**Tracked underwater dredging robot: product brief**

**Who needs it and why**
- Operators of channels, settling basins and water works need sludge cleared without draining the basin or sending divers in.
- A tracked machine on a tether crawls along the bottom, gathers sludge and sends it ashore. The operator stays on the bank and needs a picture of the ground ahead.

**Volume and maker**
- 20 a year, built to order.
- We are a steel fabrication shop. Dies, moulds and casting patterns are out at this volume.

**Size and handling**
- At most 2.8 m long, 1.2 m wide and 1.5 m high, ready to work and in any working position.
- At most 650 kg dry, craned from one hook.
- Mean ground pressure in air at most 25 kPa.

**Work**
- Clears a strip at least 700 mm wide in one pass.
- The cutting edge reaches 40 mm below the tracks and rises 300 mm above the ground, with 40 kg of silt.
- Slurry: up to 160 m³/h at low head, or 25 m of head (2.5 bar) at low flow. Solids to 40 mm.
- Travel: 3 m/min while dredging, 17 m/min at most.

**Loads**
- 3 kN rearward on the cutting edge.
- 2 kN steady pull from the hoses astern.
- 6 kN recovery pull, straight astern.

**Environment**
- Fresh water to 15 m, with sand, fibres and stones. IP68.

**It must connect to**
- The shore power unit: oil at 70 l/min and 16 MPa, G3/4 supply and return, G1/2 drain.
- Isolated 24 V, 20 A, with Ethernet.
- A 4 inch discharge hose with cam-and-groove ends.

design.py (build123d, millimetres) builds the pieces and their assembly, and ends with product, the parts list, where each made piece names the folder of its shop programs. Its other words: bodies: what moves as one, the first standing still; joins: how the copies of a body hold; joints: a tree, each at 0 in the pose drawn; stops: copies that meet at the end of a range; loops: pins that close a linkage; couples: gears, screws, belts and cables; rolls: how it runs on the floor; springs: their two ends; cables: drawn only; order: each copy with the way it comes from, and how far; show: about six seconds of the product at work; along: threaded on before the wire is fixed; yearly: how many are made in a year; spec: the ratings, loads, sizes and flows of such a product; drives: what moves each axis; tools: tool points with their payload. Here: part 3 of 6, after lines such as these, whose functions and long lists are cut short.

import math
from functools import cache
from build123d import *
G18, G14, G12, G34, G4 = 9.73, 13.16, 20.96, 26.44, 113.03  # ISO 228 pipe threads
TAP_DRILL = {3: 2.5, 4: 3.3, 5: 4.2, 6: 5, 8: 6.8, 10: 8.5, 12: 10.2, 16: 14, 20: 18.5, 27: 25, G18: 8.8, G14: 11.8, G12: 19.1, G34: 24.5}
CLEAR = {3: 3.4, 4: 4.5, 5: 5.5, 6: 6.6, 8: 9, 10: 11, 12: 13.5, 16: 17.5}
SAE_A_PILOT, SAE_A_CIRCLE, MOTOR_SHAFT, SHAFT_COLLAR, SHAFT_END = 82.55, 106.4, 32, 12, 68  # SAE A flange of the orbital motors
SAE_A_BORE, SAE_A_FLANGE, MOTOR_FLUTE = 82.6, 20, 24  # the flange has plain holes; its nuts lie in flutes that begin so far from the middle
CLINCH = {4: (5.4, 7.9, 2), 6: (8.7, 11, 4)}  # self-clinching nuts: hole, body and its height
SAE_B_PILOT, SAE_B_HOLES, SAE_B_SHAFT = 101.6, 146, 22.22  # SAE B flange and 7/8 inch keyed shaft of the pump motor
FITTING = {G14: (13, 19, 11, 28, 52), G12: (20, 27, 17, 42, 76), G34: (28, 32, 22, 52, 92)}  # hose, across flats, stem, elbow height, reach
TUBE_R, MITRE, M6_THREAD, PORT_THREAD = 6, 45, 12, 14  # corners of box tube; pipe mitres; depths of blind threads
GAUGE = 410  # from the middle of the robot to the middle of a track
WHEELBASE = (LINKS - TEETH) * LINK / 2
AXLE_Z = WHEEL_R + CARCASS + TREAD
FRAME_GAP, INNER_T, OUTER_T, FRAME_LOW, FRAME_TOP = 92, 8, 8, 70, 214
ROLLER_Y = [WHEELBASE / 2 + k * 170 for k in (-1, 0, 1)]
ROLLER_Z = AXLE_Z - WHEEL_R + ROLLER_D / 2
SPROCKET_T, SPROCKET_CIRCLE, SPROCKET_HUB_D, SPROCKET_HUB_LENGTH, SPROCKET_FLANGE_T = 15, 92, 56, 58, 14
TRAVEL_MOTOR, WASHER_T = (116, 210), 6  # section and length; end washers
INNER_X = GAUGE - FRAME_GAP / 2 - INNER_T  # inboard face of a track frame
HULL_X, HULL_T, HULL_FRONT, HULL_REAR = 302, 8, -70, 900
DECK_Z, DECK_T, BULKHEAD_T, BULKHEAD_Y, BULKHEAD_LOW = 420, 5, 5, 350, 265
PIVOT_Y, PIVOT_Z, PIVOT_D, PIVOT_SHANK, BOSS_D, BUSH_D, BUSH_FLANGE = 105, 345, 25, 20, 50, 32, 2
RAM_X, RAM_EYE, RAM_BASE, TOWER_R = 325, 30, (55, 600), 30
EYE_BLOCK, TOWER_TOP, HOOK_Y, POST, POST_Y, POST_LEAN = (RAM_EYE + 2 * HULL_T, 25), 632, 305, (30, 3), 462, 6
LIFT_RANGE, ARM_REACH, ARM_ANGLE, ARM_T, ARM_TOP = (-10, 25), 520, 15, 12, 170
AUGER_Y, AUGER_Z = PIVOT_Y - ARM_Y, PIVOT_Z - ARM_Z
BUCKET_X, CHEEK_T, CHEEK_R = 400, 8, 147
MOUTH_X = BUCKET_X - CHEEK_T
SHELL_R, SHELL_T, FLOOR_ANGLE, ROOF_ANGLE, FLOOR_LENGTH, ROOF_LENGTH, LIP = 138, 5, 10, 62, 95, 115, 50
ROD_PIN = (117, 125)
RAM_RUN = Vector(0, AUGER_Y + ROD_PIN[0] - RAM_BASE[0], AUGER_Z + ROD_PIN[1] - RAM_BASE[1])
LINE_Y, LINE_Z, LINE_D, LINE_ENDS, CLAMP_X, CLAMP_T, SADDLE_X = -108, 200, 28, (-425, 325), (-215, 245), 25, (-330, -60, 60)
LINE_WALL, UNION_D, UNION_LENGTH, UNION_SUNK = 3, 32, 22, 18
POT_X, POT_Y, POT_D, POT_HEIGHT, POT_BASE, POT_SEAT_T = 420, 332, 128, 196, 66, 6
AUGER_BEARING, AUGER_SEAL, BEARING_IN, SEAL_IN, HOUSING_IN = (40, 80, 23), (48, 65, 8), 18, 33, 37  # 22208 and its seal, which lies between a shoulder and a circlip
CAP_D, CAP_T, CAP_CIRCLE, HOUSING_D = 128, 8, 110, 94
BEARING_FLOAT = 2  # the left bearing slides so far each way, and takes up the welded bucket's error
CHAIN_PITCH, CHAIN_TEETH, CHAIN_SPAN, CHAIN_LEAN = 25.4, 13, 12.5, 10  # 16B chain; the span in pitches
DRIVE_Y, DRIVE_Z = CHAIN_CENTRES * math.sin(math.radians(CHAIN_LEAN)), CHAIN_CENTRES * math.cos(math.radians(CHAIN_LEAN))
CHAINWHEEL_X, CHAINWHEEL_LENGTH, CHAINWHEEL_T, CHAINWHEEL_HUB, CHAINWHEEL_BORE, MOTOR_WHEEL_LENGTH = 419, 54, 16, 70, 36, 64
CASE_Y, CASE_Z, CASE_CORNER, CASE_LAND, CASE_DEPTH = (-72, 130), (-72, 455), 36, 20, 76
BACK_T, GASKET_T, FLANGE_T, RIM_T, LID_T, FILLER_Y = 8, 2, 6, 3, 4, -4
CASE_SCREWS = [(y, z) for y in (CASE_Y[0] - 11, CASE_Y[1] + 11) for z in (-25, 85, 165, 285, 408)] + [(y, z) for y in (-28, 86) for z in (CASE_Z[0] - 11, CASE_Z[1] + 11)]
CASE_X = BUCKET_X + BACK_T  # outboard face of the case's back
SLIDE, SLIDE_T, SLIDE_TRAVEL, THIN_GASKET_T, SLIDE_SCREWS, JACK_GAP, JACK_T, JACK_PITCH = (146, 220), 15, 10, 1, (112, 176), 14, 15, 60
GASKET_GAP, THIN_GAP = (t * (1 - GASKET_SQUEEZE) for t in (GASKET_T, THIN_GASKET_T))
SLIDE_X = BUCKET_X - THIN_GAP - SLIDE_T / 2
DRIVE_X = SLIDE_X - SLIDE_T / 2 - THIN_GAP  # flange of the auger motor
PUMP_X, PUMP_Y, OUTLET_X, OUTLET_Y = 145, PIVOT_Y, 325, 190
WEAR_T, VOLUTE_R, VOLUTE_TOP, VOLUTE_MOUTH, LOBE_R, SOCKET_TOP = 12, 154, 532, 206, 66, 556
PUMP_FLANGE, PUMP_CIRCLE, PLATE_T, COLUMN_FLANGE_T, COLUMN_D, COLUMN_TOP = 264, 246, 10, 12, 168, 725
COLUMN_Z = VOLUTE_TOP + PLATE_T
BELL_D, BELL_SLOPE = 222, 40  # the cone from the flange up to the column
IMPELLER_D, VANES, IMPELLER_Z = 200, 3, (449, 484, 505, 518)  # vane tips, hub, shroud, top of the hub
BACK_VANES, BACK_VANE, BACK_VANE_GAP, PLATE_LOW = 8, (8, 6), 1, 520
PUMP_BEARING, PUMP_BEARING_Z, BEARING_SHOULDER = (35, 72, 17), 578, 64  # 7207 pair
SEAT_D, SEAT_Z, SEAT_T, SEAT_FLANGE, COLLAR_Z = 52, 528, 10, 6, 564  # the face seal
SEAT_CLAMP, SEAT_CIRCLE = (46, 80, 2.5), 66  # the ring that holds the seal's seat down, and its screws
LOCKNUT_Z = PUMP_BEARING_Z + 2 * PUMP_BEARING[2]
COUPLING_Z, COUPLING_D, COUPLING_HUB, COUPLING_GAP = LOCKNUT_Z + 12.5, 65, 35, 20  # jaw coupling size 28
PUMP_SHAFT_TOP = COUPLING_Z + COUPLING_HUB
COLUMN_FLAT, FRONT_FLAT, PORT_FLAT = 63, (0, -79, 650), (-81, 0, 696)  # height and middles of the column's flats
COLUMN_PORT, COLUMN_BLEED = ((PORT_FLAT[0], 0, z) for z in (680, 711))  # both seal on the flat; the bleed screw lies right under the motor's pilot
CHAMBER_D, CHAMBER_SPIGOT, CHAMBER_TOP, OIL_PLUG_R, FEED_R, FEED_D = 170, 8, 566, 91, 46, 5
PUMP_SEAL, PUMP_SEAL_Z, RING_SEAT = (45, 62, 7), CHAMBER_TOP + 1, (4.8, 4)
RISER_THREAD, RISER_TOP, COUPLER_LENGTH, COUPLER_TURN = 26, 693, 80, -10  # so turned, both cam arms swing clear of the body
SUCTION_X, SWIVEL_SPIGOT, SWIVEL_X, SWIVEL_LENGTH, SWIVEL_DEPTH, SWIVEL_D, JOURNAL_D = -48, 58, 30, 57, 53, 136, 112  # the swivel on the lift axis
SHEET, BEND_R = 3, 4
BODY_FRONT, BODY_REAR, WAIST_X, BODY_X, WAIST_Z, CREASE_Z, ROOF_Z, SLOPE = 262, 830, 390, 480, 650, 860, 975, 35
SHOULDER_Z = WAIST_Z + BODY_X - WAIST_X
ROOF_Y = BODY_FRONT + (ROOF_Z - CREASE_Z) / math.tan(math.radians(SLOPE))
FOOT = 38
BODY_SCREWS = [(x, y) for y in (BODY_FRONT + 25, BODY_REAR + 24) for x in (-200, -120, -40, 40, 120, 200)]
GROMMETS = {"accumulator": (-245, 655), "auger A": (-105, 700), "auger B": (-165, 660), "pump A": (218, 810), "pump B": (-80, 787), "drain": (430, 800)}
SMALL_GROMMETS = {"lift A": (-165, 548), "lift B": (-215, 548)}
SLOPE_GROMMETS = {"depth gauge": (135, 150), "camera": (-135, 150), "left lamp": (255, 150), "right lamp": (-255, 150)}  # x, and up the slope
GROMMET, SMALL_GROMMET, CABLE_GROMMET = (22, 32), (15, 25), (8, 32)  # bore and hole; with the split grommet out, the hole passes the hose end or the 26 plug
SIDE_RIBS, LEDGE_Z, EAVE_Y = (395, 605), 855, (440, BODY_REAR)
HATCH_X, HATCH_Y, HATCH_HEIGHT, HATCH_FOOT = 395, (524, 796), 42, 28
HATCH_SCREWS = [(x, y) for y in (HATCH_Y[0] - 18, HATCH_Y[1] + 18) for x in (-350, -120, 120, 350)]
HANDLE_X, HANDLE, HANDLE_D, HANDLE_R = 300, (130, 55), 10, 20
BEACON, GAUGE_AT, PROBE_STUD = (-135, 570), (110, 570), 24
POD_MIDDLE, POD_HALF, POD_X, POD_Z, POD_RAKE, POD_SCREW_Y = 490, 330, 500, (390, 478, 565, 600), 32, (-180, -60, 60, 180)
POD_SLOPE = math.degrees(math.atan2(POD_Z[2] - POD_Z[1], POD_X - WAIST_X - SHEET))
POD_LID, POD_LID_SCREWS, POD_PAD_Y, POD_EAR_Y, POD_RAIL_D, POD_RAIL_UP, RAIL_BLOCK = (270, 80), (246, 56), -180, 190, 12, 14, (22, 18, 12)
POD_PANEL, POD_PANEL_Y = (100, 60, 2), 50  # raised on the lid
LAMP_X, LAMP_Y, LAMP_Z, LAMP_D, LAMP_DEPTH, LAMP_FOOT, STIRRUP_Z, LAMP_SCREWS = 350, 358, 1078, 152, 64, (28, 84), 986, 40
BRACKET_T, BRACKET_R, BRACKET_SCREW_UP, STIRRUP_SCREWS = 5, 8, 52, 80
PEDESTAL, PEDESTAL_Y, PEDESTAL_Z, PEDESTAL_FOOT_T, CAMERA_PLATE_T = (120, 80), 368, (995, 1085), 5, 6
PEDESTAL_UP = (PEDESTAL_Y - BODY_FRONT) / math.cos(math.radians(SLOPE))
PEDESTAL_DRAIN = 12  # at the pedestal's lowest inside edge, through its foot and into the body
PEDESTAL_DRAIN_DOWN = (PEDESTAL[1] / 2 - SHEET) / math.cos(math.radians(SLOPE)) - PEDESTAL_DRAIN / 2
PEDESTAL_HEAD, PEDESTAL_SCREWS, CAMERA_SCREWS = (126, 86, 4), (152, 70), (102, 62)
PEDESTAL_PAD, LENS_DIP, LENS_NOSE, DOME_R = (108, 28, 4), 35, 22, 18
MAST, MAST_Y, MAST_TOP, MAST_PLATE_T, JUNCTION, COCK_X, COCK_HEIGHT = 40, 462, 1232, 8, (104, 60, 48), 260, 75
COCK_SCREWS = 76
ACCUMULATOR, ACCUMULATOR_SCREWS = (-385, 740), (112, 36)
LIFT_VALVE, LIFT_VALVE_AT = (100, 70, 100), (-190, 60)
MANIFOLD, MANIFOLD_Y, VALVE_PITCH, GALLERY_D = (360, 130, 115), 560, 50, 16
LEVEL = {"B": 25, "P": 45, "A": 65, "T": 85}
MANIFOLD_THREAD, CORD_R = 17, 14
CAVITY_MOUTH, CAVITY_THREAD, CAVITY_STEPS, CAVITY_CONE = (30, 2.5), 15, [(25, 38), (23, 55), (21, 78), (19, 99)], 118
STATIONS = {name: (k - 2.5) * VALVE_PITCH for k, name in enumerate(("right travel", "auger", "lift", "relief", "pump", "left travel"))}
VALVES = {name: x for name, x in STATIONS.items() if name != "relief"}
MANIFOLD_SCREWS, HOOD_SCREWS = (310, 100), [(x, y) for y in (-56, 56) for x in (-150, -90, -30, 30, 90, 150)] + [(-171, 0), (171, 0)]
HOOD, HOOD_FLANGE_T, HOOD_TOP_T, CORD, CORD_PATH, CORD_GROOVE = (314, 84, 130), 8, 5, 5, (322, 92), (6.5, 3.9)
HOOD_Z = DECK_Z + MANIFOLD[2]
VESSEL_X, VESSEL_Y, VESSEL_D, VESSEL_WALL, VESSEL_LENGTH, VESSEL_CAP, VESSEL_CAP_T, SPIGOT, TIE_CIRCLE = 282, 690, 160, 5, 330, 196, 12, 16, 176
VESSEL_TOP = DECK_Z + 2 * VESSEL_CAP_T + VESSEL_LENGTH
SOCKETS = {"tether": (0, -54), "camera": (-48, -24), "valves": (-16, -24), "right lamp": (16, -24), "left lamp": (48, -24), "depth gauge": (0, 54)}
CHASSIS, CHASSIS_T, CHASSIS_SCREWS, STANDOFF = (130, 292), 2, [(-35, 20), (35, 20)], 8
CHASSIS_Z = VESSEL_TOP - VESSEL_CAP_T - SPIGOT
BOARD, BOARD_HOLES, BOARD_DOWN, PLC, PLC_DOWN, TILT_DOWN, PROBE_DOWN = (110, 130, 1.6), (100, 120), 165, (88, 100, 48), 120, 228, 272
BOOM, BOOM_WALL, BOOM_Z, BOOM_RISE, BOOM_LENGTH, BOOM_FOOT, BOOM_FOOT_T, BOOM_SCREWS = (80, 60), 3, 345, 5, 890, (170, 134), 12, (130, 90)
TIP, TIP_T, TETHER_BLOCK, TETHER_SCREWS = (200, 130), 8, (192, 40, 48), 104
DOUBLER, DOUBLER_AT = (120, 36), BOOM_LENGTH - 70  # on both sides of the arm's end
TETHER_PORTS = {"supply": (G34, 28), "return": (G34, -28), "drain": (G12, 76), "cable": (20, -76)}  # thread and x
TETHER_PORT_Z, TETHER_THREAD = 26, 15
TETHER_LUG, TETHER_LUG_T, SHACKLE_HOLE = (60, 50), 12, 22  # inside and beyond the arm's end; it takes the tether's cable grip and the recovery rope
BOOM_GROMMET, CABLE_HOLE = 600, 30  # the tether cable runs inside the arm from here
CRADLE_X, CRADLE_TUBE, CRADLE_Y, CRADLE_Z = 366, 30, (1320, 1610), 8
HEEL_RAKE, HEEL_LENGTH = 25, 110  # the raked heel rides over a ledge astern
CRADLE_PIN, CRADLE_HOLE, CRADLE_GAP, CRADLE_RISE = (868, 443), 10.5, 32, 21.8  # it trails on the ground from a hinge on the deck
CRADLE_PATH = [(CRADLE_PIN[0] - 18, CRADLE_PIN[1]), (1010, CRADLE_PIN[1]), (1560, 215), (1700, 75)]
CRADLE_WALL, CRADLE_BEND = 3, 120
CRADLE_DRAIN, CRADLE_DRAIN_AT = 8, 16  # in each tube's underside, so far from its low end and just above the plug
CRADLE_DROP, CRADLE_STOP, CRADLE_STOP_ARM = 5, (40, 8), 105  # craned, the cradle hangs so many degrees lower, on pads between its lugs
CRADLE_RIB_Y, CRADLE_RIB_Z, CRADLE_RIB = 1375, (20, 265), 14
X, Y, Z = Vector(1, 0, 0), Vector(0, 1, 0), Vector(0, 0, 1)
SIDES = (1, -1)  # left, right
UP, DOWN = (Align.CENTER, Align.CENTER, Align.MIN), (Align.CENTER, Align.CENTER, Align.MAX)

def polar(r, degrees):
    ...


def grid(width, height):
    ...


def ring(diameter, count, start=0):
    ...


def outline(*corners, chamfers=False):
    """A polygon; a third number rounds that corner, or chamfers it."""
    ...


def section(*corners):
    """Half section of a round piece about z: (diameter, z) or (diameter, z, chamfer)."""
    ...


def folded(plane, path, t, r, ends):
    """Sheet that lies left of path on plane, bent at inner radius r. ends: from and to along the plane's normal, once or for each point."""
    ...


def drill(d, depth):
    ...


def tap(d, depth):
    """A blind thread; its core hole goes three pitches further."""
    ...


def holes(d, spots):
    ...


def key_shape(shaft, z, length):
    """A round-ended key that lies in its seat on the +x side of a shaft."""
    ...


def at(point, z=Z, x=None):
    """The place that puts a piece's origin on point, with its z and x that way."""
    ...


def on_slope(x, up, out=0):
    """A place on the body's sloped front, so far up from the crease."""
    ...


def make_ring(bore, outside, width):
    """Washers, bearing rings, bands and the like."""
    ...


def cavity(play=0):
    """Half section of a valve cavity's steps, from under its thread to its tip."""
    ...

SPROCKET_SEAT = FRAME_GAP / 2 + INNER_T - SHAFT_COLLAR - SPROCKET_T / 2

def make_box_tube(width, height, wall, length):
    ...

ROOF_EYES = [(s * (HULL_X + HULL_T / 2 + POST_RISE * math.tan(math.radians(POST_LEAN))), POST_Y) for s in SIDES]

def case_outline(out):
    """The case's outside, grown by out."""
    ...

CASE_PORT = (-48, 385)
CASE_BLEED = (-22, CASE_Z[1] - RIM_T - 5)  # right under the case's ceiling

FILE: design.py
def make_case_back():
    with BuildPart() as back:
        with BuildSketch(Plane.YZ):
            add(case_outline(CASE_LAND))
            Circle(HOUSING_D / 2 + 0.15, mode=Mode.SUBTRACT)
            holes(8, ring(CAP_CIRCLE, 4, 45))  # tapped in line with the cheek, so that the screws' threadlocker seals the case's own wall
            holes(6, CASE_SCREWS)
            holes(G14, [CASE_PORT])
            holes(G18, [CASE_BLEED])
            with Locations((DRIVE_Y, DRIVE_Z)):
                RectangleRounded(104, 120, 14, mode=Mode.SUBTRACT)
                holes(8, grid(*SLIDE_SCREWS))
        extrude(amount=BACK_T)
    return back.part


@cache
def make_case_frame(t):
    with BuildPart() as frame:
        with BuildSketch(Plane.YZ):
            add(case_outline(CASE_LAND))
            add(case_outline(-RIM_T), mode=Mode.SUBTRACT)
            holes(CLEAR[6], CASE_SCREWS)
        extrude(amount=t)
    return frame.part


def make_case_gasket():
    return make_case_frame(GASKET_T)


def make_case_flange():
    return make_case_frame(FLANGE_T)

def make_case_rim():
    """Half of the rim, about the middle of the case."""
    y, z = (CASE_Y[1] - CASE_Y[0]) / 2, (CASE_Z[1] - CASE_Z[0]) / 2
    with BuildPart() as rim:
        add(folded(Plane.YZ, [(0, z), (CASE_CORNER - y, z), (-y, z - CASE_CORNER), (-y, CASE_CORNER - z), (CASE_CORNER - y, -z), (0, -z)], RIM_T, BEND_R, (-CASE_DEPTH / 2, CASE_DEPTH / 2)))
        with Locations((0, FILLER_Y - sum(CASE_Y) / 2, z)):
            drill(UNION_D + 0.4, RIM_T)
    return rim.part


def make_case_lid():
    with BuildPart() as lid:
        with BuildSketch(Plane.YZ):
            add(case_outline(0))
        extrude(amount=LID_T)
    return lid.part


def make_motor_slide():
    with BuildPart() as slide:
        with BuildSketch(Plane.YZ):
            RectangleRounded(*SLIDE, 10)
            Circle(SAE_A_BORE / 2, mode=Mode.SUBTRACT)
            holes(CLEAR[12], ring(SAE_A_CIRCLE, 4, 45))
            with Locations(*grid(*SLIDE_SCREWS)):
                SlotCenterToCenter(SLIDE_TRAVEL, CLEAR[8], rotation=90, mode=Mode.SUBTRACT)
        extrude(amount=SLIDE_T / 2, both=True)
        with Locations(*((0, s * JACK_PITCH / 2, SLIDE[1] / 2) for s in SIDES)):
            tap(8, 24)
    return slide.part


def make_slide_gasket():
    with BuildPart() as gasket:
        with BuildSketch(Plane.YZ):
            RectangleRounded(*SLIDE, 10)
            RectangleRounded(104, 120, 14, mode=Mode.SUBTRACT)
            holes(CLEAR[8], grid(*SLIDE_SCREWS))
        extrude(amount=THIN_GASKET_T / 2, both=True)
    return gasket.part


def make_jack_block():
    with BuildPart() as block:
        with BuildSketch():
            add(outline((0, -50), (28, -50, 6), (28, 50, 6), (0, 50)))
            holes(CLEAR[8], [(BUCKET_X - SLIDE_X, s * JACK_PITCH / 2) for s in SIDES])
        extrude(amount=JACK_T)
    return block.part


# ---- Pump ----
def make_pump_back_plate():
    spigot, groove, low, floor, top = VOLUTE_MOUTH - 0.1, VOLUTE_MOUTH - RING_SEAT[0], PLATE_LOW, SEAT_Z + SEAT_FLANGE, COLUMN_Z + CHAMBER_SPIGOT
    well = CHAMBER_D - 10
    with BuildPart() as plate:
        revolve(section((37, low), (spigot, low, 1), (spigot, low + 4), (groove, low + 4), (groove, low + 8), (spigot, low + 8), (spigot, VOLUTE_TOP), (PUMP_FLANGE, VOLUTE_TOP, 0.5), (PUMP_FLANGE, COLUMN_Z, 0.5),
                        (CHAMBER_D - 0.1, COLUMN_Z), (CHAMBER_D - 0.1, top, 1), (well, top, 0.5), (well, floor), (SEAT_D, floor, 1), (SEAT_D, SEAT_Z), (37, SEAT_Z)), Axis.Z)
        with Locations(*((x, y, COLUMN_Z) for x, y in ring(PUMP_CIRCLE, 8, 2.5))):
            drill(CLEAR[8], PLATE_T)
        with Locations(*((x, y, floor) for x, y in ring(SEAT_CIRCLE, 4))):
            tap(4, 7)
    return plate.part


def make_seat_clamp():
    with BuildPart() as clamp:
        add(make_ring(*SEAT_CLAMP))
        with Locations(*ring(SEAT_CIRCLE, 4)):
            Hole(CLEAR[4] / 2)
    return clamp.part


def bell_height(d):
    return COLUMN_Z + COLUMN_FLANGE_T + (BELL_D - d) / 2 * math.tan(math.radians(BELL_SLOPE))


OIL_PLUGS = [Rot(0, 0, turn) * Location((OIL_PLUG_R, 0, bell_height(2 * OIL_PLUG_R)), (0, BELL_SLOPE, 0)) for turn in (205, 295)]


def make_pump_column():
    flange, bore, (wider, deep), (_, seal, width) = COLUMN_Z + COLUMN_FLANGE_T, PUMP_BEARING[1], RING_SEAT, PUMP_SEAL
    chamber = [(BEARING_SHOULDER, PUMP_BEARING_Z), (BEARING_SHOULDER, PUMP_BEARING_Z - 1), (seal - 8, PUMP_BEARING_Z - 1), (seal - 8, PUMP_SEAL_Z + width), (seal, PUMP_SEAL_Z + width), (seal, CHAMBER_TOP, 1),
               (CHAMBER_D - 36, CHAMBER_TOP), (CHAMBER_D, COLUMN_Z + CHAMBER_SPIGOT + 1)]
    with BuildPart() as column:
        revolve(section((CHAMBER_D, COLUMN_Z + deep, 0.5), (CHAMBER_D + wider, COLUMN_Z + deep), (CHAMBER_D + wider, COLUMN_Z, 0.3), (PUMP_FLANGE, COLUMN_Z, 0.5), (PUMP_FLANGE, flange, 1), (BELL_D, flange),
                        (COLUMN_D, bell_height(COLUMN_D)), (COLUMN_D, COLUMN_TOP, 2), (SAE_B_PILOT + wider, COLUMN_TOP, 0.3), (SAE_B_PILOT + wider, COLUMN_TOP - deep), (SAE_B_PILOT + 0.05, COLUMN_TOP - deep, 0.5),
                        (SAE_B_PILOT + 0.05, COUPLING_Z - 2), (bore, COUPLING_Z - 2, 1), (bore, LOCKNUT_Z + 2.65), (75, LOCKNUT_Z + 2.65), (75, LOCKNUT_Z), (bore, LOCKNUT_Z), (bore, PUMP_BEARING_Z), *chamber), Axis.Z)  # DIN 472 groove
        with Locations(at(FRONT_FLAT, -Y, Z), at(PORT_FLAT, -X, Z)):
            Box(COLUMN_FLAT, COLUMN_D, 10, align=UP, mode=Mode.SUBTRACT)
        with Locations(*((x, y, flange) for x, y in ring(PUMP_CIRCLE, 8, 2.5))):
            drill(CLEAR[8], COLUMN_FLANGE_T)
        with Locations(*((0, s * SAE_B_HOLES / 2, COLUMN_TOP) for s in SIDES)):
            tap(12, 26)
        for size, places, wall in ((G14, OIL_PLUGS, 24), (G14, [at(COLUMN_PORT, -X)], 34), (G18, [at(COLUMN_BLEED, -X)], 34)):
            with Locations(*places):
                drill(size, PORT_THREAD)
                drill(TAP_DRILL[size], wall)
        with Locations(at((0, FEED_R, CHAMBER_TOP), -Z)):
            tap(G18, 10)
            drill(FEED_D, COUPLING_Z - CHAMBER_TOP)
    return column.part


PUMP_KEYS = [(28, (IMPELLER_Z[1] + IMPELLER_Z[3]) / 2, 25), (22, (COUPLING_Z + PUMP_SHAFT_TOP) / 2, 28)]


def make_pump_shaft():
    """The bearings' seal runs on the collar, which is hardened; collar and seats are then ground."""
    low, journal, collar = IMPELLER_Z[1] + 1, PUMP_BEARING[0], PUMP_SEAL[0]
    with BuildPart() as shaft:
        revolve(section((0, low), (27.98, low, 1), (27.98, IMPELLER_Z[3]), (journal, IMPELLER_Z[3], 1), (journal, COLLAR_Z), (collar, COLLAR_Z, 1.5), (collar, PUMP_BEARING_Z, 0.5), (journal, PUMP_BEARING_Z),
                        (journal, LOCKNUT_Z - 3), (32.7, LOCKNUT_Z - 3), (32.7, LOCKNUT_Z), (journal, LOCKNUT_Z), (journal, COUPLING_Z, 1.2), (21.98, COUPLING_Z), (21.98, PUMP_SHAFT_TOP, 1), (0, PUMP_SHAFT_TOP)), Axis.Z)
        for key in PUMP_KEYS:
            add(key_shape(*key), mode=Mode.SUBTRACT)
        with Locations(at((0, 0, low), -Z)):
            tap(10, 22)
    return shaft.part


RISER_LOW = SOCKET_TOP - RISER_THREAD


def make_outlet_riser():
    length, relief = RISER_TOP - RISER_LOW, RISER_THREAD + 2
    side = [(100, 0), (G4, 0, 2), (G4, relief), (109, relief), (109, relief + 5), (116, relief + 5, 0.5)]
    with BuildPart() as riser:
        revolve(section(*side, *((c[0], length - c[1], *c[2:]) for c in reversed(side))), Axis.Z)  # G4 at both ends
    return riser.part


# ---- Body ----
WAIST = [(WAIST_X, DECK_Z), (WAIST_X, WAIST_Z), (BODY_X, SHOULDER_Z)]


def waist_corners():
    """What the waist cuts off a wall that lies across the body."""
    return [Plane.XZ * outline(*((s * x, z) for x, z in [(WAIST_X, DECK_Z - 1), *WAIST[1:], (BODY_X, DECK_Z - 1)])) for s in SIDES]


# Where screws go into the front and roof: places on the outside, by the way that it faces there
BODY_NUTS = {"foot": [at((x, y, DECK_Z), -Z) for x, y in BODY_SCREWS[:6]],
             "front": [at((ACCUMULATOR[0] + x, BODY_FRONT, ACCUMULATOR[1] + z), -Y) for x, z in grid(*ACCUMULATOR_SCREWS)],
             "slope": [on_slope(s * LAMP_X + k * LAMP_SCREWS / 2, BRACKET_SCREW_UP) for s in SIDES for k in SIDES] + [on_slope(x, PEDESTAL_UP + up) for x, up in grid(*PEDESTAL_SCREWS)],
             "roof": [at((x, y, ROOF_Z)) for x, y in HATCH_SCREWS + [(s * COCK_X + k * COCK_SCREWS / 2, MAST_Y) for s in SIDES for k in SIDES]]}


def make_body_front_and_roof():
    """Front, slope and roof in one sheet."""
    with BuildPart() as hood:
        add(folded(Plane.YZ, [(BODY_REAR, ROOF_Z), (ROOF_Y, ROOF_Z), (BODY_FRONT, CREASE_Z), (BODY_FRONT, DECK_Z), (BODY_FRONT + FOOT, DECK_Z)], SHEET, BEND_R, (-BODY_X, BODY_X)))
        extrude(waist_corners(), amount=HULL_REAR, dir=Y, mode=Mode.SUBTRACT)
        for d, spots in ((GROMMET[1], GROMMETS.values()), (SMALL_GROMMET[1], SMALL_GROMMETS.values())):
            with Locations(*(at((x, BODY_FRONT, z), -Y) for x, z in spots)):
                drill(d, SHEET)
        with Locations(*(on_slope(x, up) for x, up in SLOPE_GROMMETS.values())):
            drill(CABLE_GROMMET[1], SHEET)
        with Locations(on_slope(0, PEDESTAL_UP - PEDESTAL_DRAIN_DOWN)):
            drill(PEDESTAL_DRAIN, SHEET)
        with Locations(*sum(BODY_NUTS.values(), [])):
            drill(CLINCH[6][0], SHEET)
        with BuildSketch(Plane.XY.offset(ROOF_Z)):
            with Locations((0, sum(HATCH_Y) / 2)):
                RectangleRounded(2 * HATCH_X - 20, HATCH_Y[1] - HATCH_Y[0] - 10, 20)
            with Locations(*((s * COCK_X, MAST_Y) for s in SIDES)):
                Circle(21)
            with Locations((0, MAST_Y)):
                Circle(6)  # drains the mast
            with Locations(*ROOF_EYES):
                Circle(10)
        extrude(amount=-SHEET, mode=Mode.SUBTRACT)
    return hood.part


def make_rear_body_wall():
    with BuildPart() as wall:
        add(folded(Plane.YZ, [(BODY_REAR - SHEET, ROOF_Z - SHEET), (BODY_REAR - SHEET, DECK_Z), (BODY_REAR + FOOT, DECK_Z)], SHEET, BEND_R, (-BODY_X, BODY_X)))
        extrude(waist_corners(), amount=HULL_REAR, dir=Y, mode=Mode.SUBTRACT)
        with Locations(*((s * (BODY_X + 220) / 2, BODY_REAR, DECK_Z) for s in SIDES)):
            Box(BODY_X - 220, 3 * FOOT, 14, align=UP, mode=Mode.SUBTRACT)
        with Locations(*((x, y, DECK_Z + SHEET) for x, y in BODY_SCREWS[6:])):
            drill(CLEAR[6], SHEET)
        with BuildSketch(Plane.XZ.offset(-BODY_REAR)):  # flooding slots
            with Locations((0, 705)):
                with GridLocations(180, 62, 4, 7):
                    SlotOverall(155, 40)
        extrude(amount=SHEET, mode=Mode.SUBTRACT)
    return wall.part


@cache
def make_side_wall(s):
    front, top = BODY_FRONT + SHEET, ROOF_Z - SHEET
    crease = CREASE_Z - SHEET * math.tan(math.radians(45 - SLOPE / 2))
    ridge = ROOF_Y + SHEET * math.tan(math.radians(SLOPE / 2))
    with BuildPart() as wall:
        add(folded(Plane.XZ, [*WAIST, (BODY_X, top)], SHEET, BEND_R, (SHEET - BODY_REAR, -front)))
        with BuildSketch(Plane.YZ):
            add(outline((front, crease - 10), (front, crease, BEND_R), (ridge, top, BEND_R), (ridge + 10, top), (ridge + 10, top + 5), (front - 5, top + 5), (front - 5, crease - 10)))
            add(outline((front, DECK_Z), (front + FOOT, DECK_Z), (front + FOOT, DECK_Z + 9, 3), (front, DECK_Z + 9)))
            for y0, y1, z0, z1 in ((290, 375, 756, 850), (420, 580, 756, 838), (660, 795, 765, 838), (660, 795, 872, 930), (560, 585, 872, 930)):
                add(outline((y0, z0, 5), (y1, z0, 5), (y1, z1, 5), (y0, z1, 5)))
            add(outline((415, 925, 10), (470, 868, 8), (470, 945, 10)))
            with Locations(*((POD_MIDDLE + y, POD_Z[3] - 12) for y in POD_SCREW_Y)):
                Circle(CLINCH[6][0] / 2)
        extrude(amount=BODY_X, mode=Mode.SUBTRACT)
        with BuildSketch(Plane(((WAIST_X + BODY_X) / 2, 0, (WAIST_Z + SHOULDER_Z) / 2), x_dir=Y, z_dir=X - Z)):
            for y0, y1 in ((290, 375), (420, 580)):
                add(outline((y0, -45, 5), (y1, -45, 5), (y1, 45, 5), (y0, 45, 5)))
        extrude(amount=-SHEET, mode=Mode.SUBTRACT)
        if s < 0:
            mirror(about=Plane.YZ, mode=Mode.REPLACE)
    return wall.part


def make_left_body_wall():
    return make_side_wall(1)


def make_right_body_wall():
    return make_side_wall(-1)


def make_eave():
    half = (EAVE_Y[1] - EAVE_Y[0]) / 2
    with BuildPart() as eave:
        add(folded(Plane.XZ, [(52, -38), (30, 0), (0, 0)], SHEET, BEND_R, [(30 - half, half - 30), (-half, half), (-half, half)]))
    return eave.part


def make_side_rib():
    with BuildPart() as rib:
        with BuildSketch(Plane.XZ):
            add(outline((0, SHOULDER_Z + 8), (16, SHOULDER_Z + 20, 4), (16, 925, 4), (0, 937)))
        extrude(amount=SHELL_T / 2, both=True)
    return rib.part


def make_side_ledge():
    with BuildPart() as ledge:
        with BuildSketch():
            Rectangle(16, SIDE_RIBS[1] - SIDE_RIBS[0] - SHELL_T)
        extrude(amount=SHELL_T / 2, both=True)
    return ledge.part


def make_hatch():
    (front, rear), top = HATCH_Y, HATCH_HEIGHT - SHEET
    with BuildPart() as hatch:
        add(folded(Plane.YZ, [(front - HATCH_FOOT, 0), (front + SHEET, 0), (front + SHEET, top), (rear - SHEET, top), (rear - SHEET, 0), (rear + HATCH_FOOT, 0)], SHEET, BEND_R, (-HATCH_X, HATCH_X)))
        with Locations(*((x, y, SHEET) for x, y in HATCH_SCREWS)):
            drill(CLEAR[6], SHEET)
        with Locations(*((x, y, HATCH_HEIGHT) for x, y in (BEACON, GAUGE_AT))):
            drill(CLEAR[16], SHEET)
    return hatch.part


def make_hatch_end():
    with BuildPart() as end:
        with BuildSketch(Plane.YZ):
            add(outline((HATCH_Y[0], 0), (HATCH_Y[1], 0), (HATCH_Y[1], HATCH_HEIGHT, BEND_R + SHEET), (HATCH_Y[0], HATCH_HEIGHT, BEND_R + SHEET)))
        extrude(amount=SHEET / 2, both=True)
    return end.part


def make_hatch_handle():
    half, height = HANDLE[0] / 2, HANDLE[1]
    with BuildPart() as handle:
        with BuildLine(Plane.YZ) as way:
            FilletPolyline((-half, 0), (-half, height), (half, height), (half, 0), radius=HANDLE_R)
        with BuildSketch():
            with Locations((0, -half)):
                Circle(HANDLE_D / 2)
        sweep(path=way.line)
    return handle.part


def pod_half(z):
    """Half the length of a side housing at height z."""
    return POD_HALF - (z - POD_Z[0]) * math.tan(math.radians(POD_RAKE))


def on_pod(y, up=70, out=0):
    """A place on the sloped top of the left housing, about its middle; x runs along the robot."""
    x, z = polar(1, POD_SLOPE)
    return at((POD_X - up * x + out * z, y, POD_Z[1] + up * z + out * x), (z, 0, x), Y)


def make_side_housing():
    path = [(POD_X, POD_Z[0]), (POD_X, POD_Z[1]), (WAIST_X + SHEET, POD_Z[2]), (WAIST_X + SHEET, POD_Z[3])]
    with BuildPart() as pod:
        add(folded(Plane.XZ, path, SHEET, BEND_R, [(-pod_half(z), pod_half(z)) for _, z in path]))
        with Locations(*(at((WAIST_X + SHEET, y, POD_Z[3] - 12), X) for y in POD_SCREW_Y)):
            drill(CLEAR[6], SHEET)
        with Locations(*(on_pod(y, 70 + up) for y, up in grid(*POD_LID_SCREWS))):
            drill(CLINCH[6][0], SHEET)
        with BuildSketch(Plane(on_pod(0))):
            RectangleRounded(170, 44, 10)  # hand hole
        extrude(amount=-SHEET, mode=Mode.SUBTRACT)
    return pod.part


POD_INSET = 6


def make_housing_end():
    """Its y runs up the rake."""
    rake, slope = math.radians(POD_RAKE), math.radians(POD_SLOPE)
    outside, inside = POD_X - SHEET, WAIST_X + 2
    knee = POD_Z[1] - POD_Z[0] - SHEET * math.tan(math.radians(45 - POD_SLOPE / 2)) - SHEET / 2 * math.sin(rake)
    with BuildPart() as end:
        with BuildSketch():
            add(outline((inside, 1), (outside, 1), (outside, knee / math.cos(rake), BEND_R + 2), (inside + 3, (knee + (outside - inside - 3) * math.tan(slope)) / math.cos(rake)),
                        (inside, (knee + (outside - inside - 3) * math.tan(slope)) / math.cos(rake))))
        extrude(amount=SHEET / 2, both=True)
    return end.part


def make_housing_lid():
    with BuildPart() as lid:
        with BuildSketch():
            RectangleRounded(*POD_LID, 8)
            holes(CLEAR[6], grid(*POD_LID_SCREWS))
        extrude(amount=SHELL_T)
    return lid.part


def make_lid_panel():
    with BuildPart() as panel:
        with BuildSketch():
            RectangleRounded(*POD_PANEL[:2], 6)
        extrude(amount=POD_PANEL[2])
    return panel.part


def make_housing_pad():
    with BuildPart() as pad:
        with BuildSketch():
            RectangleRounded(76, 70, 8)
            Circle(14, mode=Mode.SUBTRACT)
        extrude(amount=HULL_T)
    return pad.part


def make_housing_rail():
    return make_ring(0, POD_RAIL_D, 2 * pod_half(POD_Z[1]) - 30)


def make_rail_block():
    """Straddles the middle of the rail."""
    width, height, t = RAIL_BLOCK
    with BuildPart() as block:
        with BuildSketch(Plane.YZ):
            add(outline((-width / 2, 0), (width / 2, 0), (width / 2, height, 3), (-width / 2, height, 3)))
            SlotOverall(2 * POD_RAIL_D + 0.4, POD_RAIL_D + 0.4, rotation=90, mode=Mode.SUBTRACT)
        extrude(amount=t / 2, both=True)
    return block.part


def make_housing_ear():
    """Stands across the top of the housing: x down the slope, y square to it."""
    with BuildPart() as ear:
        with BuildSketch():
            add(outline((-45, 0), (45, 0), (14, 62, 12), (-45, 34, 8)))
            add(outline((-22, 16, 6), (20, 16, 6), (8, 42, 6)), mode=Mode.SUBTRACT)
        extrude(amount=HULL_T / 2, both=True)
    return ear.part


# ---- Lamps, camera and mast ----
def make_lamp_bracket():
    foot = [tuple(on_slope(0, up).position)[1:] for up in LAMP_FOOT]
    with BuildPart() as bracket:
        add(folded(Plane.YZ, [*foot, (foot[1][0], STIRRUP_Z - BRACKET_T), (LAMP_Y + 24, STIRRUP_Z - BRACKET_T)], BRACKET_T, BRACKET_R, [(-38, 38), (-38, 38), (-55, 55), (-55, 55)]))
        with Locations(*(on_slope(s * LAMP_SCREWS / 2, BRACKET_SCREW_UP, BRACKET_T) for s in SIDES)):
            drill(CLEAR[6], BRACKET_T)
        with Locations(*((s * STIRRUP_SCREWS / 2, LAMP_Y, STIRRUP_Z) for s in SIDES)):
            drill(5, BRACKET_T)
    return bracket.part


def make_lamp_stirrup():
    x, z = LAMP_D / 2 + 1 + BRACKET_T, LAMP_Z - STIRRUP_Z
    with BuildPart() as stirrup:
        add(folded(Plane.XZ, [(-x, z + 15), (-x, 0), (x, 0), (x, z + 15)], BRACKET_T, BRACKET_R, (-15, 15)))
        with Locations(at((0, 0, z), X)):
            Hole(CLEAR[8] / 2, x)
        with Locations(*((s * STIRRUP_SCREWS / 2, 0, BRACKET_T) for s in SIDES)):
            drill(CLEAR[5], BRACKET_T)
    return stirrup.part


def make_pedestal_foot():
    with BuildPart() as foot:
        with BuildSketch():
            RectangleRounded(PEDESTAL_SCREWS[0] + 22, 116, 6)
            holes(CLEAR[6], grid(*PEDESTAL_SCREWS))
            holes(PEDESTAL_DRAIN, [(0, -PEDESTAL_DRAIN_DOWN)])
        extrude(amount=PEDESTAL_FOOT_T)
    return foot.part


PEDESTAL_BASE = on_slope(0, PEDESTAL_UP, PEDESTAL_FOOT_T).position
PEDESTAL_LENGTH = PEDESTAL_Z[0] - PEDESTAL_BASE.Z


def make_pedestal():
    with BuildPart() as pedestal:
        with Locations((0, 0, -50)):
            add(make_box_tube(*PEDESTAL, SHEET, PEDESTAL_LENGTH + 50))
        split(bisect_by=Plane.XY.rotated((SLOPE, 0, 0)))
    return pedestal.part


def make_pedestal_head():
    return make_box_tube(*PEDESTAL_HEAD, PEDESTAL_Z[1] - PEDESTAL_Z[0])


def make_pedestal_pad():
    with BuildPart() as pad:
        with BuildSketch(Plane.XZ):
            RectangleRounded(*PEDESTAL_PAD[:2], 5)
        extrude(amount=PEDESTAL_PAD[2])
    return pad.part


def make_camera_plate():
    with BuildPart() as plate:
        with BuildSketch():
            RectangleRounded(PEDESTAL[0] + 16, PEDESTAL[1] + 16, 8)
            holes(6, grid(*CAMERA_SCREWS))
            Circle(10, mode=Mode.SUBTRACT)
        extrude(amount=CAMERA_PLATE_T)
    return plate.part


def make_mast():
    return make_box_tube(MAST, MAST, SHEET, MAST_TOP - ROOF_Z - MAST_PLATE_T)


JUNCTION_SCREWS, JUNCTION_PITCH = [(s * 42, 20) for s in SIDES], 22


def make_mast_plate():
    """The mast's head and its foot; at the foot the screw holes take plug welds."""
    with BuildPart() as plate:
        with BuildSketch():
            RectangleRounded(*JUNCTION[:2], 6)
            holes(CLEAR[6], JUNCTION_SCREWS)
            holes(12, [(0, 0)])  # drains the mast
        extrude(amount=MAST_PLATE_T)
    return plate.part


def junction_ports():
    """Place, direction and depth of each drilling: side and rear on the left, then on the right."""
    length, width, height = JUNCTION
    return [port for s in SIDES for port in ((Vector(s * length / 2, -8, height - 20), s * X, length / 2 - JUNCTION_PITCH + 12), (Vector(s * JUNCTION_PITCH, width / 2, height - 20), Y, width / 2 + 20))]


def make_junction_block():
    with BuildPart() as block:
        Box(*JUNCTION, align=UP)
        for spot, way, depth in junction_ports():
            with Locations(at(spot, way)):
                tap(G34, PORT_THREAD)
                drill(GALLERY_D, depth)
        with Locations(*(at((x, y, 0), -Z) for x, y in JUNCTION_SCREWS)):
            tap(6, M6_THREAD)
    return block.part


# ---- Manifold and pressure vessel ----
def work_ports():
    """Name, thread, place and direction of the manifold's ports."""
    length, width, _ = MANIFOLD
    ports = [(f"{name} {level}", G14 if name == "lift" else G12, Vector(x, way * width / 2, LEVEL[level]), way * Y) for name, x in VALVES.items() for way in [1 if "travel" in name else -1] for level in "AB"]
    return ports + [(name, thread, Vector(s * length / 2, 0, LEVEL[level]), s * X) for name, thread, s, level in (("supply", G34, 1, "P"), ("accumulator", G12, -1, "P"), ("return", G34, -1, "T"), ("vent", G12, 1, "T"))]


def port_passage(way):
    """Diameter and depth of the drilling behind a port that faces that way."""
    return (GALLERY_D, MANIFOLD[0] / 2 + 5) if way.X else (10, MANIFOLD[1] / 2 - 6)


def make_manifold():
    height = MANIFOLD[2]
    with BuildPart() as steps:
        revolve(section((0, -CAVITY_THREAD), *cavity()), Axis.Z)
    with BuildPart() as block:
        Box(*MANIFOLD, align=UP)
        with Locations(*((x, 0, height) for x in STATIONS.values())):
            drill(*CAVITY_MOUTH)
            drill(27, CAVITY_THREAD)
            add(steps.part, mode=Mode.SUBTRACT)
        for _, thread, spot, way in work_ports():
            with Locations(at(spot, way)):
                tap(thread, PORT_THREAD)
                drill(*port_passage(way))
        with Locations(*((x, y, height) for x, y in HOOD_SCREWS)):
            tap(6, M6_THREAD)
        with Locations(*(at((x, y, 0), -Z) for x, y in grid(*MANIFOLD_SCREWS))):
            tap(8, MANIFOLD_THREAD)
        with BuildSketch(Plane.XY.offset(height)):
            RectangleRounded(CORD_PATH[0] + CORD_GROOVE[0], CORD_PATH[1] + CORD_GROOVE[0], CORD_R + CORD_GROOVE[0] / 2)
            RectangleRounded(CORD_PATH[0] - CORD_GROOVE[0], CORD_PATH[1] - CORD_GROOVE[0], CORD_R - CORD_GROOVE[0] / 2, mode=Mode.SUBTRACT)
        extrude(amount=-CORD_GROOVE[1], mode=Mode.SUBTRACT)
    return block.part


def make_valve_hood_flange():
    with BuildPart() as flange:
        with BuildSketch():
            RectangleRounded(*MANIFOLD[:2], 8)
            RectangleRounded(HOOD[0] - 2 * SHEET - 4, HOOD[1] - 2 * SHEET - 4, 6, mode=Mode.SUBTRACT)
            holes(CLEAR[6], HOOD_SCREWS)
        extrude(amount=HOOD_FLANGE_T)
    return flange.part


def make_valve_hood_wall():
    x, y = HOOD[0] / 2, HOOD[1] / 2
    with BuildPart() as wall:
        add(folded(Plane.XY, [(-x, 0), (-x, -y), (x, -y), (x, 0)], SHEET, BEND_R, (0, HOOD[2])))
    return wall.part


HOOD_GLAND_X = 90


def make_valve_hood_top():
    with BuildPart() as top:
        with BuildSketch():
            RectangleRounded(*HOOD[:2], BEND_R + SHEET)
            holes(20, [(HOOD_GLAND_X, 0)])
        extrude(amount=HOOD_TOP_T)
    return top.part


def make_vessel_tube():
    bore = VESSEL_D - 2 * VESSEL_WALL
    with BuildPart() as tube:
        revolve(section((bore, 0, 1.5), (VESSEL_D, 0, 0.5), (VESSEL_D, VESSEL_LENGTH, 0.5), (bore, VESSEL_LENGTH, 1.5)), Axis.Z)
    return tube.part


@cache
def make_vessel_cap(top):
    """The outer face is at z = 0, and the spigot points down."""
    spigot, deep = VESSEL_D - 2 * VESSEL_WALL - 0.4, -VESSEL_CAP_T - SPIGOT
    with BuildPart() as cap:
        revolve(section((0, 0), (VESSEL_CAP, 0, 1), (VESSEL_CAP, -VESSEL_CAP_T, 0.5), (spigot, -VESSEL_CAP_T), (spigot, deep + 10), (143.6, deep + 10), (143.6, deep + 5), (spigot, deep + 5), (spigot, deep, 1.5), (0, deep)), Axis.Z)
        with Locations(*ring(TIE_CIRCLE, 4, 45)):
            drill(CLEAR[8] if top else 8, VESSEL_CAP_T)
        if top:
            with Locations(*SOCKETS.values()):
                drill(20, 12)
                drill(TAP_DRILL[20], -deep)
            with Locations(*(at((x, y, deep), -Z) for x, y in CHASSIS_SCREWS)):
                tap(5, 12)
    return cap.part


def make_vessel_lid():
    return make_vessel_cap(True)


def make_vessel_base():
    return make_vessel_cap(False)


MODULES = [(PLC, PLC_DOWN), ((44, 36, 18), TILT_DOWN), ((30, 20, 10), PROBE_DOWN)]


def make_chassis():
    """Hangs from the vessel's lid: the board on -y, the PLC and the sensors on +y."""
    with BuildPart() as chassis:
        add(folded(Plane.YZ, [(32, 0), (0, 0), (0, -CHASSIS[1])], CHASSIS_T, 3, (-CHASSIS[0] / 2, CHASSIS[0] / 2)))
        with Locations(*CHASSIS_SCREWS):
            drill(CLEAR[5], CHASSIS_T)
        with BuildSketch(Plane.XZ):
            with Locations(*((x, z - BOARD_DOWN) for x, z in grid(*BOARD_HOLES))):
                Circle(2.1)
            with Locations(*((s * (size[0] / 2 + 6), -down) for size, down in MODULES for s in SIDES)):
                Circle(CLINCH[4][0] / 2)
            with Locations((0, -40), (0, -255)):
                SlotOverall(90, 16)
        extrude(amount=-CHASSIS_T, mode=Mode.SUBTRACT)
    return chassis.part


def make_driver_board():
    with BuildPart() as board:
        with BuildSketch():
            Rectangle(*BOARD[:2])
            holes(3.2, grid(*BOARD_HOLES))
        extrude(amount=BOARD[2])
    return board.part


# ---- Hose arm and cradle ----
def make_hose_arm_foot():
    with BuildPart() as foot:
        with BuildSketch(Plane.XZ):
            RectangleRounded(*BOOM_FOOT, 10)
            holes(CLEAR[10], grid(*BOOM_SCREWS))
            holes(CABLE_HOLE, [(0, 0)])
        extrude(amount=-BOOM_FOOT_T)
    return foot.part


def make_hose_arm():
    with BuildPart() as boom:
        with Locations((0, 0, -20)):
            add(make_box_tube(*BOOM, BOOM_WALL, BOOM_LENGTH + 20))
        split(bisect_by=Plane.XY.rotated((-BOOM_RISE, 0, 0)))
        with Locations(at((-BOOM[0] / 2, 0, BOOM_GROMMET), -X)):
            drill(CABLE_GROMMET[1], BOOM_WALL)
    return boom.part


def make_tether_lug():
    (inside, beyond), half = TETHER_LUG, BOOM[0] / 2 - BOOM_WALL
    with BuildPart() as lug:
        with BuildSketch(Plane.XZ):
            add(outline((-half, -inside), (half, -inside), (half, beyond, half - 4), (-half, beyond, half - 4)))
            holes(SHACKLE_HOLE, [(0, beyond / 2 - 4)])
        extrude(amount=TETHER_LUG_T / 2, both=True)
    return lug.part


def make_hose_arm_gusset():
    rise = math.tan(math.radians(BOOM_RISE))
    with BuildPart() as gusset:
        with BuildSketch(Plane.YZ):
            add(outline((0, -62), (230, -62, 20), (300, 300 * rise - 22, 40), (400, 400 * rise - 18, 6), (400, 400 * rise + 18, 6), (60, 62, 30), (0, 62)))
        extrude(amount=SHELL_T / 2, both=True)
    return gusset.part


def make_hose_arm_doubler():
    with BuildPart() as doubler:
        with BuildSketch():
            RectangleRounded(*DOUBLER, 8)
            holes(10, [(s * (DOUBLER[0] - DOUBLER[1]) / 2, 0) for s in SIDES])  # for plug welds
        extrude(amount=SHEET)
    return doubler.part


def make_hose_arm_tip():
    with BuildPart() as tip:
        with BuildSketch():
            RectangleRounded(*TIP, 12)
            holes(CLEAR[6], [(s * TETHER_SCREWS / 2, 35) for s in SIDES])
        extrude(amount=TIP_T)
    return tip.part

def make_tether_block():
    width = TETHER_BLOCK[1]
    with BuildPart() as block:
        Box(*TETHER_BLOCK, align=UP)
        for size, x in TETHER_PORTS.values():
            with Locations(*(at((x, k * width / 2, TETHER_PORT_Z), k * Y) for k in SIDES)):
                drill(size, TETHER_THREAD)
                drill(TAP_DRILL[size], width / 2)
        with Locations(*(at((s * TETHER_SCREWS / 2, 0, 0), -Z) for s in SIDES)):
            tap(6, M6_THREAD)
    return block.part


def make_cradle_tube():
    with BuildPart() as tube:
        with BuildLine(Plane.YZ) as way:
            FilletPolyline(*CRADLE_PATH, radius=CRADLE_BEND)
        with BuildSketch(Plane((0, *CRADLE_PATH[0]), z_dir=Y)):
            Circle(CRADLE_TUBE / 2)
            Circle(CRADLE_TUBE / 2 - CRADLE_WALL, mode=Mode.SUBTRACT)
        sweep(path=way.line)
        with Locations(at((0, *CRADLE_PIN), X)):
            Hole(CRADLE_HOLE / 2, CRADLE_TUBE)
        knee, end = (Vector(0, *point) for point in CRADLE_PATH[-2:])
        fall = (end - knee).normalized()
        with Locations(at(end - fall * CRADLE_DRAIN_AT, X.cross(fall))):
            drill(CRADLE_DRAIN, CRADLE_TUBE)
    return tube.part


def make_cradle_lug():
    (y, z), r, end = CRADLE_PIN, 20, CRADLE_PIN[0] + CRADLE_STOP_ARM + 26
    with BuildPart() as lug:
        with BuildSketch(Plane.YZ):
            add(outline((y - r, DECK_Z), (HULL_REAR + 4, DECK_Z), (HULL_REAR + 30, DECK_Z - r, 10), (end, DECK_Z - r, 6), (end, DECK_Z + 8, 8), (y + r, z + r, 60), (y - r, z + r, r)))
            holes(CRADLE_HOLE, [CRADLE_PIN])
        extrude(amount=HULL_T / 2, both=True)
    return lug.part


def make_cradle_stop():
    with BuildPart() as pad:
        with BuildSketch():
            Rectangle(CRADLE_GAP, CRADLE_STOP[0])
        extrude(amount=-CRADLE_STOP[1])
    return pad.part


def on_heel(along, up):
    """A point on the rake, so far behind where it leaves the floor's level."""
    return CRADLE_Y[1] + along, up + along * math.tan(math.radians(HEEL_RAKE))


def make_cradle_rib():
    low, top = CRADLE_RIB_Z
    with BuildPart() as rib:
        with BuildSketch(Plane.XZ):
            add(outline((0, low), (CRADLE_RIB, low + 30, 10), (CRADLE_RIB, top - 20, 10), (0, top)))
        extrude(amount=SHEET / 2, both=True)
    return rib.part


def make_cradle_cheek():
    (y0, z0), (y1, z1), (y2, z2) = CRADLE_PATH[1:]
    top = lambda y: (y, z0 + (z1 - z0) * (y - y0) / (y1 - y0))
    with BuildPart() as cheek:
        with BuildSketch(Plane.YZ):
            add(outline((CRADLE_Y[0] - 20, 0, 20), on_heel(0, 0) + (60,), on_heel(HEEL_LENGTH, 0) + (10,), (y2, z2, 10), (y1, z1, CRADLE_BEND), top(1090) + (8,), (1090, 280, 30)))
            add(outline((1400, 140, 14), (1570, 90, 14), (1530, 180, 14), (1400, 235, 14)), mode=Mode.SUBTRACT)
            add(outline((1190, 240, 14), (1350, 160, 14), (1350, 255, 14), (1190, 320, 14)), mode=Mode.SUBTRACT)
        extrude(amount=SHEET / 2, both=True)
    return cheek.part


CRADLE_INSIDE = CRADLE_X - CRADLE_TUBE / 2 - SHEET


def make_cradle_floor():
    with BuildPart() as floor:
        add(folded(Plane.YZ, [(CRADLE_Y[0] - 90, CRADLE_Z + 110), (CRADLE_Y[0], CRADLE_Z), on_heel(0, CRADLE_Z), on_heel(HEEL_LENGTH - 16, CRADLE_Z)], CHASSIS_T, BEND_R, (-CRADLE_INSIDE, CRADLE_INSIDE)))
        with Locations((0, sum(CRADLE_Y) / 2, CRADLE_Z + CHASSIS_T)):
            with GridLocations(110, 90, 6, 3):
                drill(70, CHASSIS_T)  # lets silt through
    return floor.part


# ---- Places ----
def on_track(s, x, y, z, way=1):
    """x runs outward from the middle of that side's track, and so does the piece's z, times way."""
    return at((s * (GAUGE + x), y, z), way * s * X)


def on_bucket(x, y=0, z=0):
    return Vector(x, AUGER_Y + y, AUGER_Z + z)


def sided(s, y=0):
    """Turns a piece that is drawn for the left side round for the right."""
    return Location((0, y, 0), (0, 0, 0 if s > 0 else 180))


WHEELS = [(s, y, z) for s in SIDES for y, z in [(0, AXLE_Z)] + [(y, ROLLER_Z) for y in ROLLER_Y]]
IDLERS, ROLLERS = WHEELS[::4], [w for w in WHEELS if w[1]]
TRAVEL_MOTORS = [at((s * INNER_X, WHEELBASE, AXLE_Z), s * X, s * Y) for s in SIDES]
HUBS = [on_track(s, SHAFT_COLLAR - FRAME_GAP / 2 - INNER_T, WHEELBASE, AXLE_Z) for s in SIDES]
SUCTION = Vector(0, *polar(1, ARM_ANGLE))
PIVOT = Vector(0, PIVOT_Y, PIVOT_Z)
ARM_X = MOUTH_X - ARM_T
BOSSES = [at((s * (HULL_X - 4), PIVOT_Y, PIVOT_Z), s * X) for s in SIDES]
SWIVEL, HOPPER_PORT = at(PIVOT + SWIVEL_X * X, X), on_bucket(SUCTION_X)
EYES = [(s * RAM_X, RAM_BASE[0] + TOWER_R - EYE_BLOCK[0] / 2, TOWER_TOP + EYE_BLOCK[1]) for s in SIDES] + [(x, y, ROOF_Z) for x, y in ROOF_EYES]
BARRELS = [at((s * RAM_X, *RAM_BASE), RAM_RUN, X) for s in SIDES]
RAM_PINS = [at((s * HULL_X, y, z), s * X) for s in SIDES for y, z in (RAM_BASE, tuple(on_bucket(0, *ROD_PIN))[1:])]
AUGER_KEY = Vector(0, *polar(1, -CHAIN_LEAN))
AUGER_ENDS = [at(on_bucket(0), s * X, AUGER_KEY) for s in SIDES]
HOUSINGS = [at(on_bucket(CASE_X), X), at(on_bucket(-CASE_X - THIN_GAP), -X)]
AUGER_BEARINGS = [place * Pos(0, 0, shift - BEARING_IN) for place, shift in zip(HOUSINGS, (BEARING_FLOAT, 0))]
DRIVE = at(on_bucket(-DRIVE_X, DRIVE_Y, DRIVE_Z), -X, -Y)
CHAINWHEELS = [at(on_bucket(-CHAINWHEEL_X), -X, AUGER_KEY), at(on_bucket(-DRIVE_X - SHAFT_COLLAR, DRIVE_Y, DRIVE_Z), -X, -AUGER_KEY)]
COVER_X = CASE_X + GASKET_GAP + FLANGE_T
RIM_MIDDLE = on_bucket(-COVER_X - CASE_DEPTH / 2, sum(CASE_Y) / 2, sum(CASE_Z) / 2)
UNIONS = [at(on_bucket(LINE_ENDS[1], LINE_Y, LINE_Z), X), at(on_bucket(LINE_ENDS[0], LINE_Y, LINE_Z), -X),
          at(on_bucket(RIM_MIDDLE.X, sum(CASE_Y) - FILLER_Y, CASE_Z[1] - UNION_SUNK)), at(on_bucket(RIM_MIDDLE.X, FILLER_Y, CASE_Z[0] + RIM_T), -Z)]
JACK_Z = DRIVE_Z + SLIDE[1] / 2 + JACK_GAP
POT = Location(on_bucket(POT_X, POT_Y, ARM_TOP + POT_SEAT_T))
PUMP = Location((PUMP_X, PUMP_Y, 0))
PUMP_DRIVE = PUMP * Pos(0, 0, COLUMN_TOP)
COUPLER = Location((OUTLET_X, OUTLET_Y, RISER_TOP - RISER_THREAD), (0, 0, COUPLER_TURN))
BLOCK = Location((0, MANIFOLD_Y, DECK_Z))
HOOD_TOP = Location((0, MANIFOLD_Y, HOOD_Z + HOOD_FLANGE_T + HOOD[2]))
VESSEL_LID = Location((VESSEL_X, VESSEL_Y, VESSEL_TOP))
VESSEL_BASE = at((VESSEL_X, VESSEL_Y, DECK_Z), -Z)
RACK = Location((VESSEL_X, VESSEL_Y, CHASSIS_Z))
BOARD_AT = RACK * at((0, -STANDOFF, -BOARD_DOWN), -Y)
MODULES_AT = [RACK * at((0, CHASSIS_T, -down), Y) for _, down in MODULES]
TIES = [(VESSEL_X + x, VESSEL_Y + y) for x, y in ring(TIE_CIRCLE, 4, 45)]
LAMPS = [at((s * LAMP_X, LAMP_Y, LAMP_Z), -Y) for s in SIDES]
CAMERA = Location((0, PEDESTAL_BASE.Y, PEDESTAL_Z[1] + CAMERA_PLATE_T))
JUNCTION_AT = Location((0, MAST_Y, MAST_TOP + MAST_PLATE_T))
COCKS = [Location((s * COCK_X, MAST_Y, ROOF_Z), (0, 0, 180)) for s in SIDES]
ACCUMULATOR_AT = Location((ACCUMULATOR[0], BODY_FRONT - 50, ACCUMULATOR[1]))
LIFT_VALVE_PLACE = Location((*LIFT_VALVE_AT, DECK_Z))
BOOM_AT = at((0, HULL_REAR + BOOM_FOOT_T, BOOM_Z), (0, *polar(1, BOOM_RISE)), X)
TIP_AT = BOOM_AT * at((0, -BOOM[1] / 2, BOOM_LENGTH - 50), -Y)
LUG_AT, BOOM_ENTRY = BOOM_AT * Pos(0, 0, BOOM_LENGTH), BOOM_AT * at((-BOOM[0] / 2, 0, BOOM_GROMMET), -X)
TETHER_AT = TIP_AT * Pos(0, 35, TIP_T)
WASHERED_ENDS = [*(place * Pos(0, 0, SPROCKET_HUB_LENGTH) for place in HUBS), *(place * Pos(0, 0, z) for place, z in zip(CHAINWHEELS, (CHAINWHEEL_LENGTH, MOTOR_WHEEL_LENGTH - WASHER_T))),
                 PUMP * at((0, 0, IMPELLER_Z[1]), -Z)]
SPROCKET_SCREWS = [place * Pos(x, y, SPROCKET_SEAT + SPROCKET_T) for place in HUBS for x, y in ring(SPROCKET_CIRCLE, 5)]
WALL_SCREWS = [at((s * WAIST_X, POD_MIDDLE + y, POD_Z[3] - 12), s * X) for s in SIDES for y in POD_SCREW_Y]
LID_SCREWS = [sided(s, POD_MIDDLE) * on_pod(y, 70 + up) for s in SIDES for y, up in grid(*POD_LID_SCREWS)]
MODULE_SCREWS = [place * Pos(s * (size[0] / 2 + 6), 0) for place, (size, _) in zip(MODULES_AT, MODULES) for s in SIDES]
CRADLE_ENDS = [(end, Vector(0, *end) - Vector(0, *inner)) for end, inner in (CRADLE_PATH[:2], CRADLE_PATH[:-3:-1])]


# ---- Hose ends: name -> thread, place, and whether it is an elbow ----
def way_of(place, local=Z):
    return (place * Pos(local)).position - place.position


def fit(thread, frame, spot, out=Z, toward=None):
    """A hose end in the port at spot of frame; an elbow if it points toward somewhere."""
    return thread, at((frame * Pos(spot)).position, way_of(frame, Vector(out)), toward and Vector(toward).normalized()), toward is not None


# The elbows on the manifold's front point at their grommets, so that one wide bend takes each hose there; pump B's first clears pump A's
MANIFOLD_ELBOWS = {"supply": (0, -0.35, 0.94), "return": (0, 0, 1), "auger B": (-1, 0, 1), "pump B": (-1, 0, 1),
                   **{f"{side} travel {level}": (-s * inward, 0, -1) for side, s in zip(("left", "right"), SIDES) for level, inward in (("A", 0.7), ("B", 0))},
                   **{f"{name} A": (x - VALVES[name], 0, z - DECK_Z - LEVEL["A"]) for name in ("auger", "pump") for x, z in [GROMMETS[f"{name} A"]]}}
TRAVEL_BENDS = {(s, level): Vector(s * x, MANIFOLD_Y + MANIFOLD[1] / 2 + FITTING[G12][3], AXLE_Z + TRAVEL_MOTOR[0] / 2 + FITTING[G12][3]) for s in SIDES for level, x in (("A", 58), ("B", VALVES["left travel"]))}
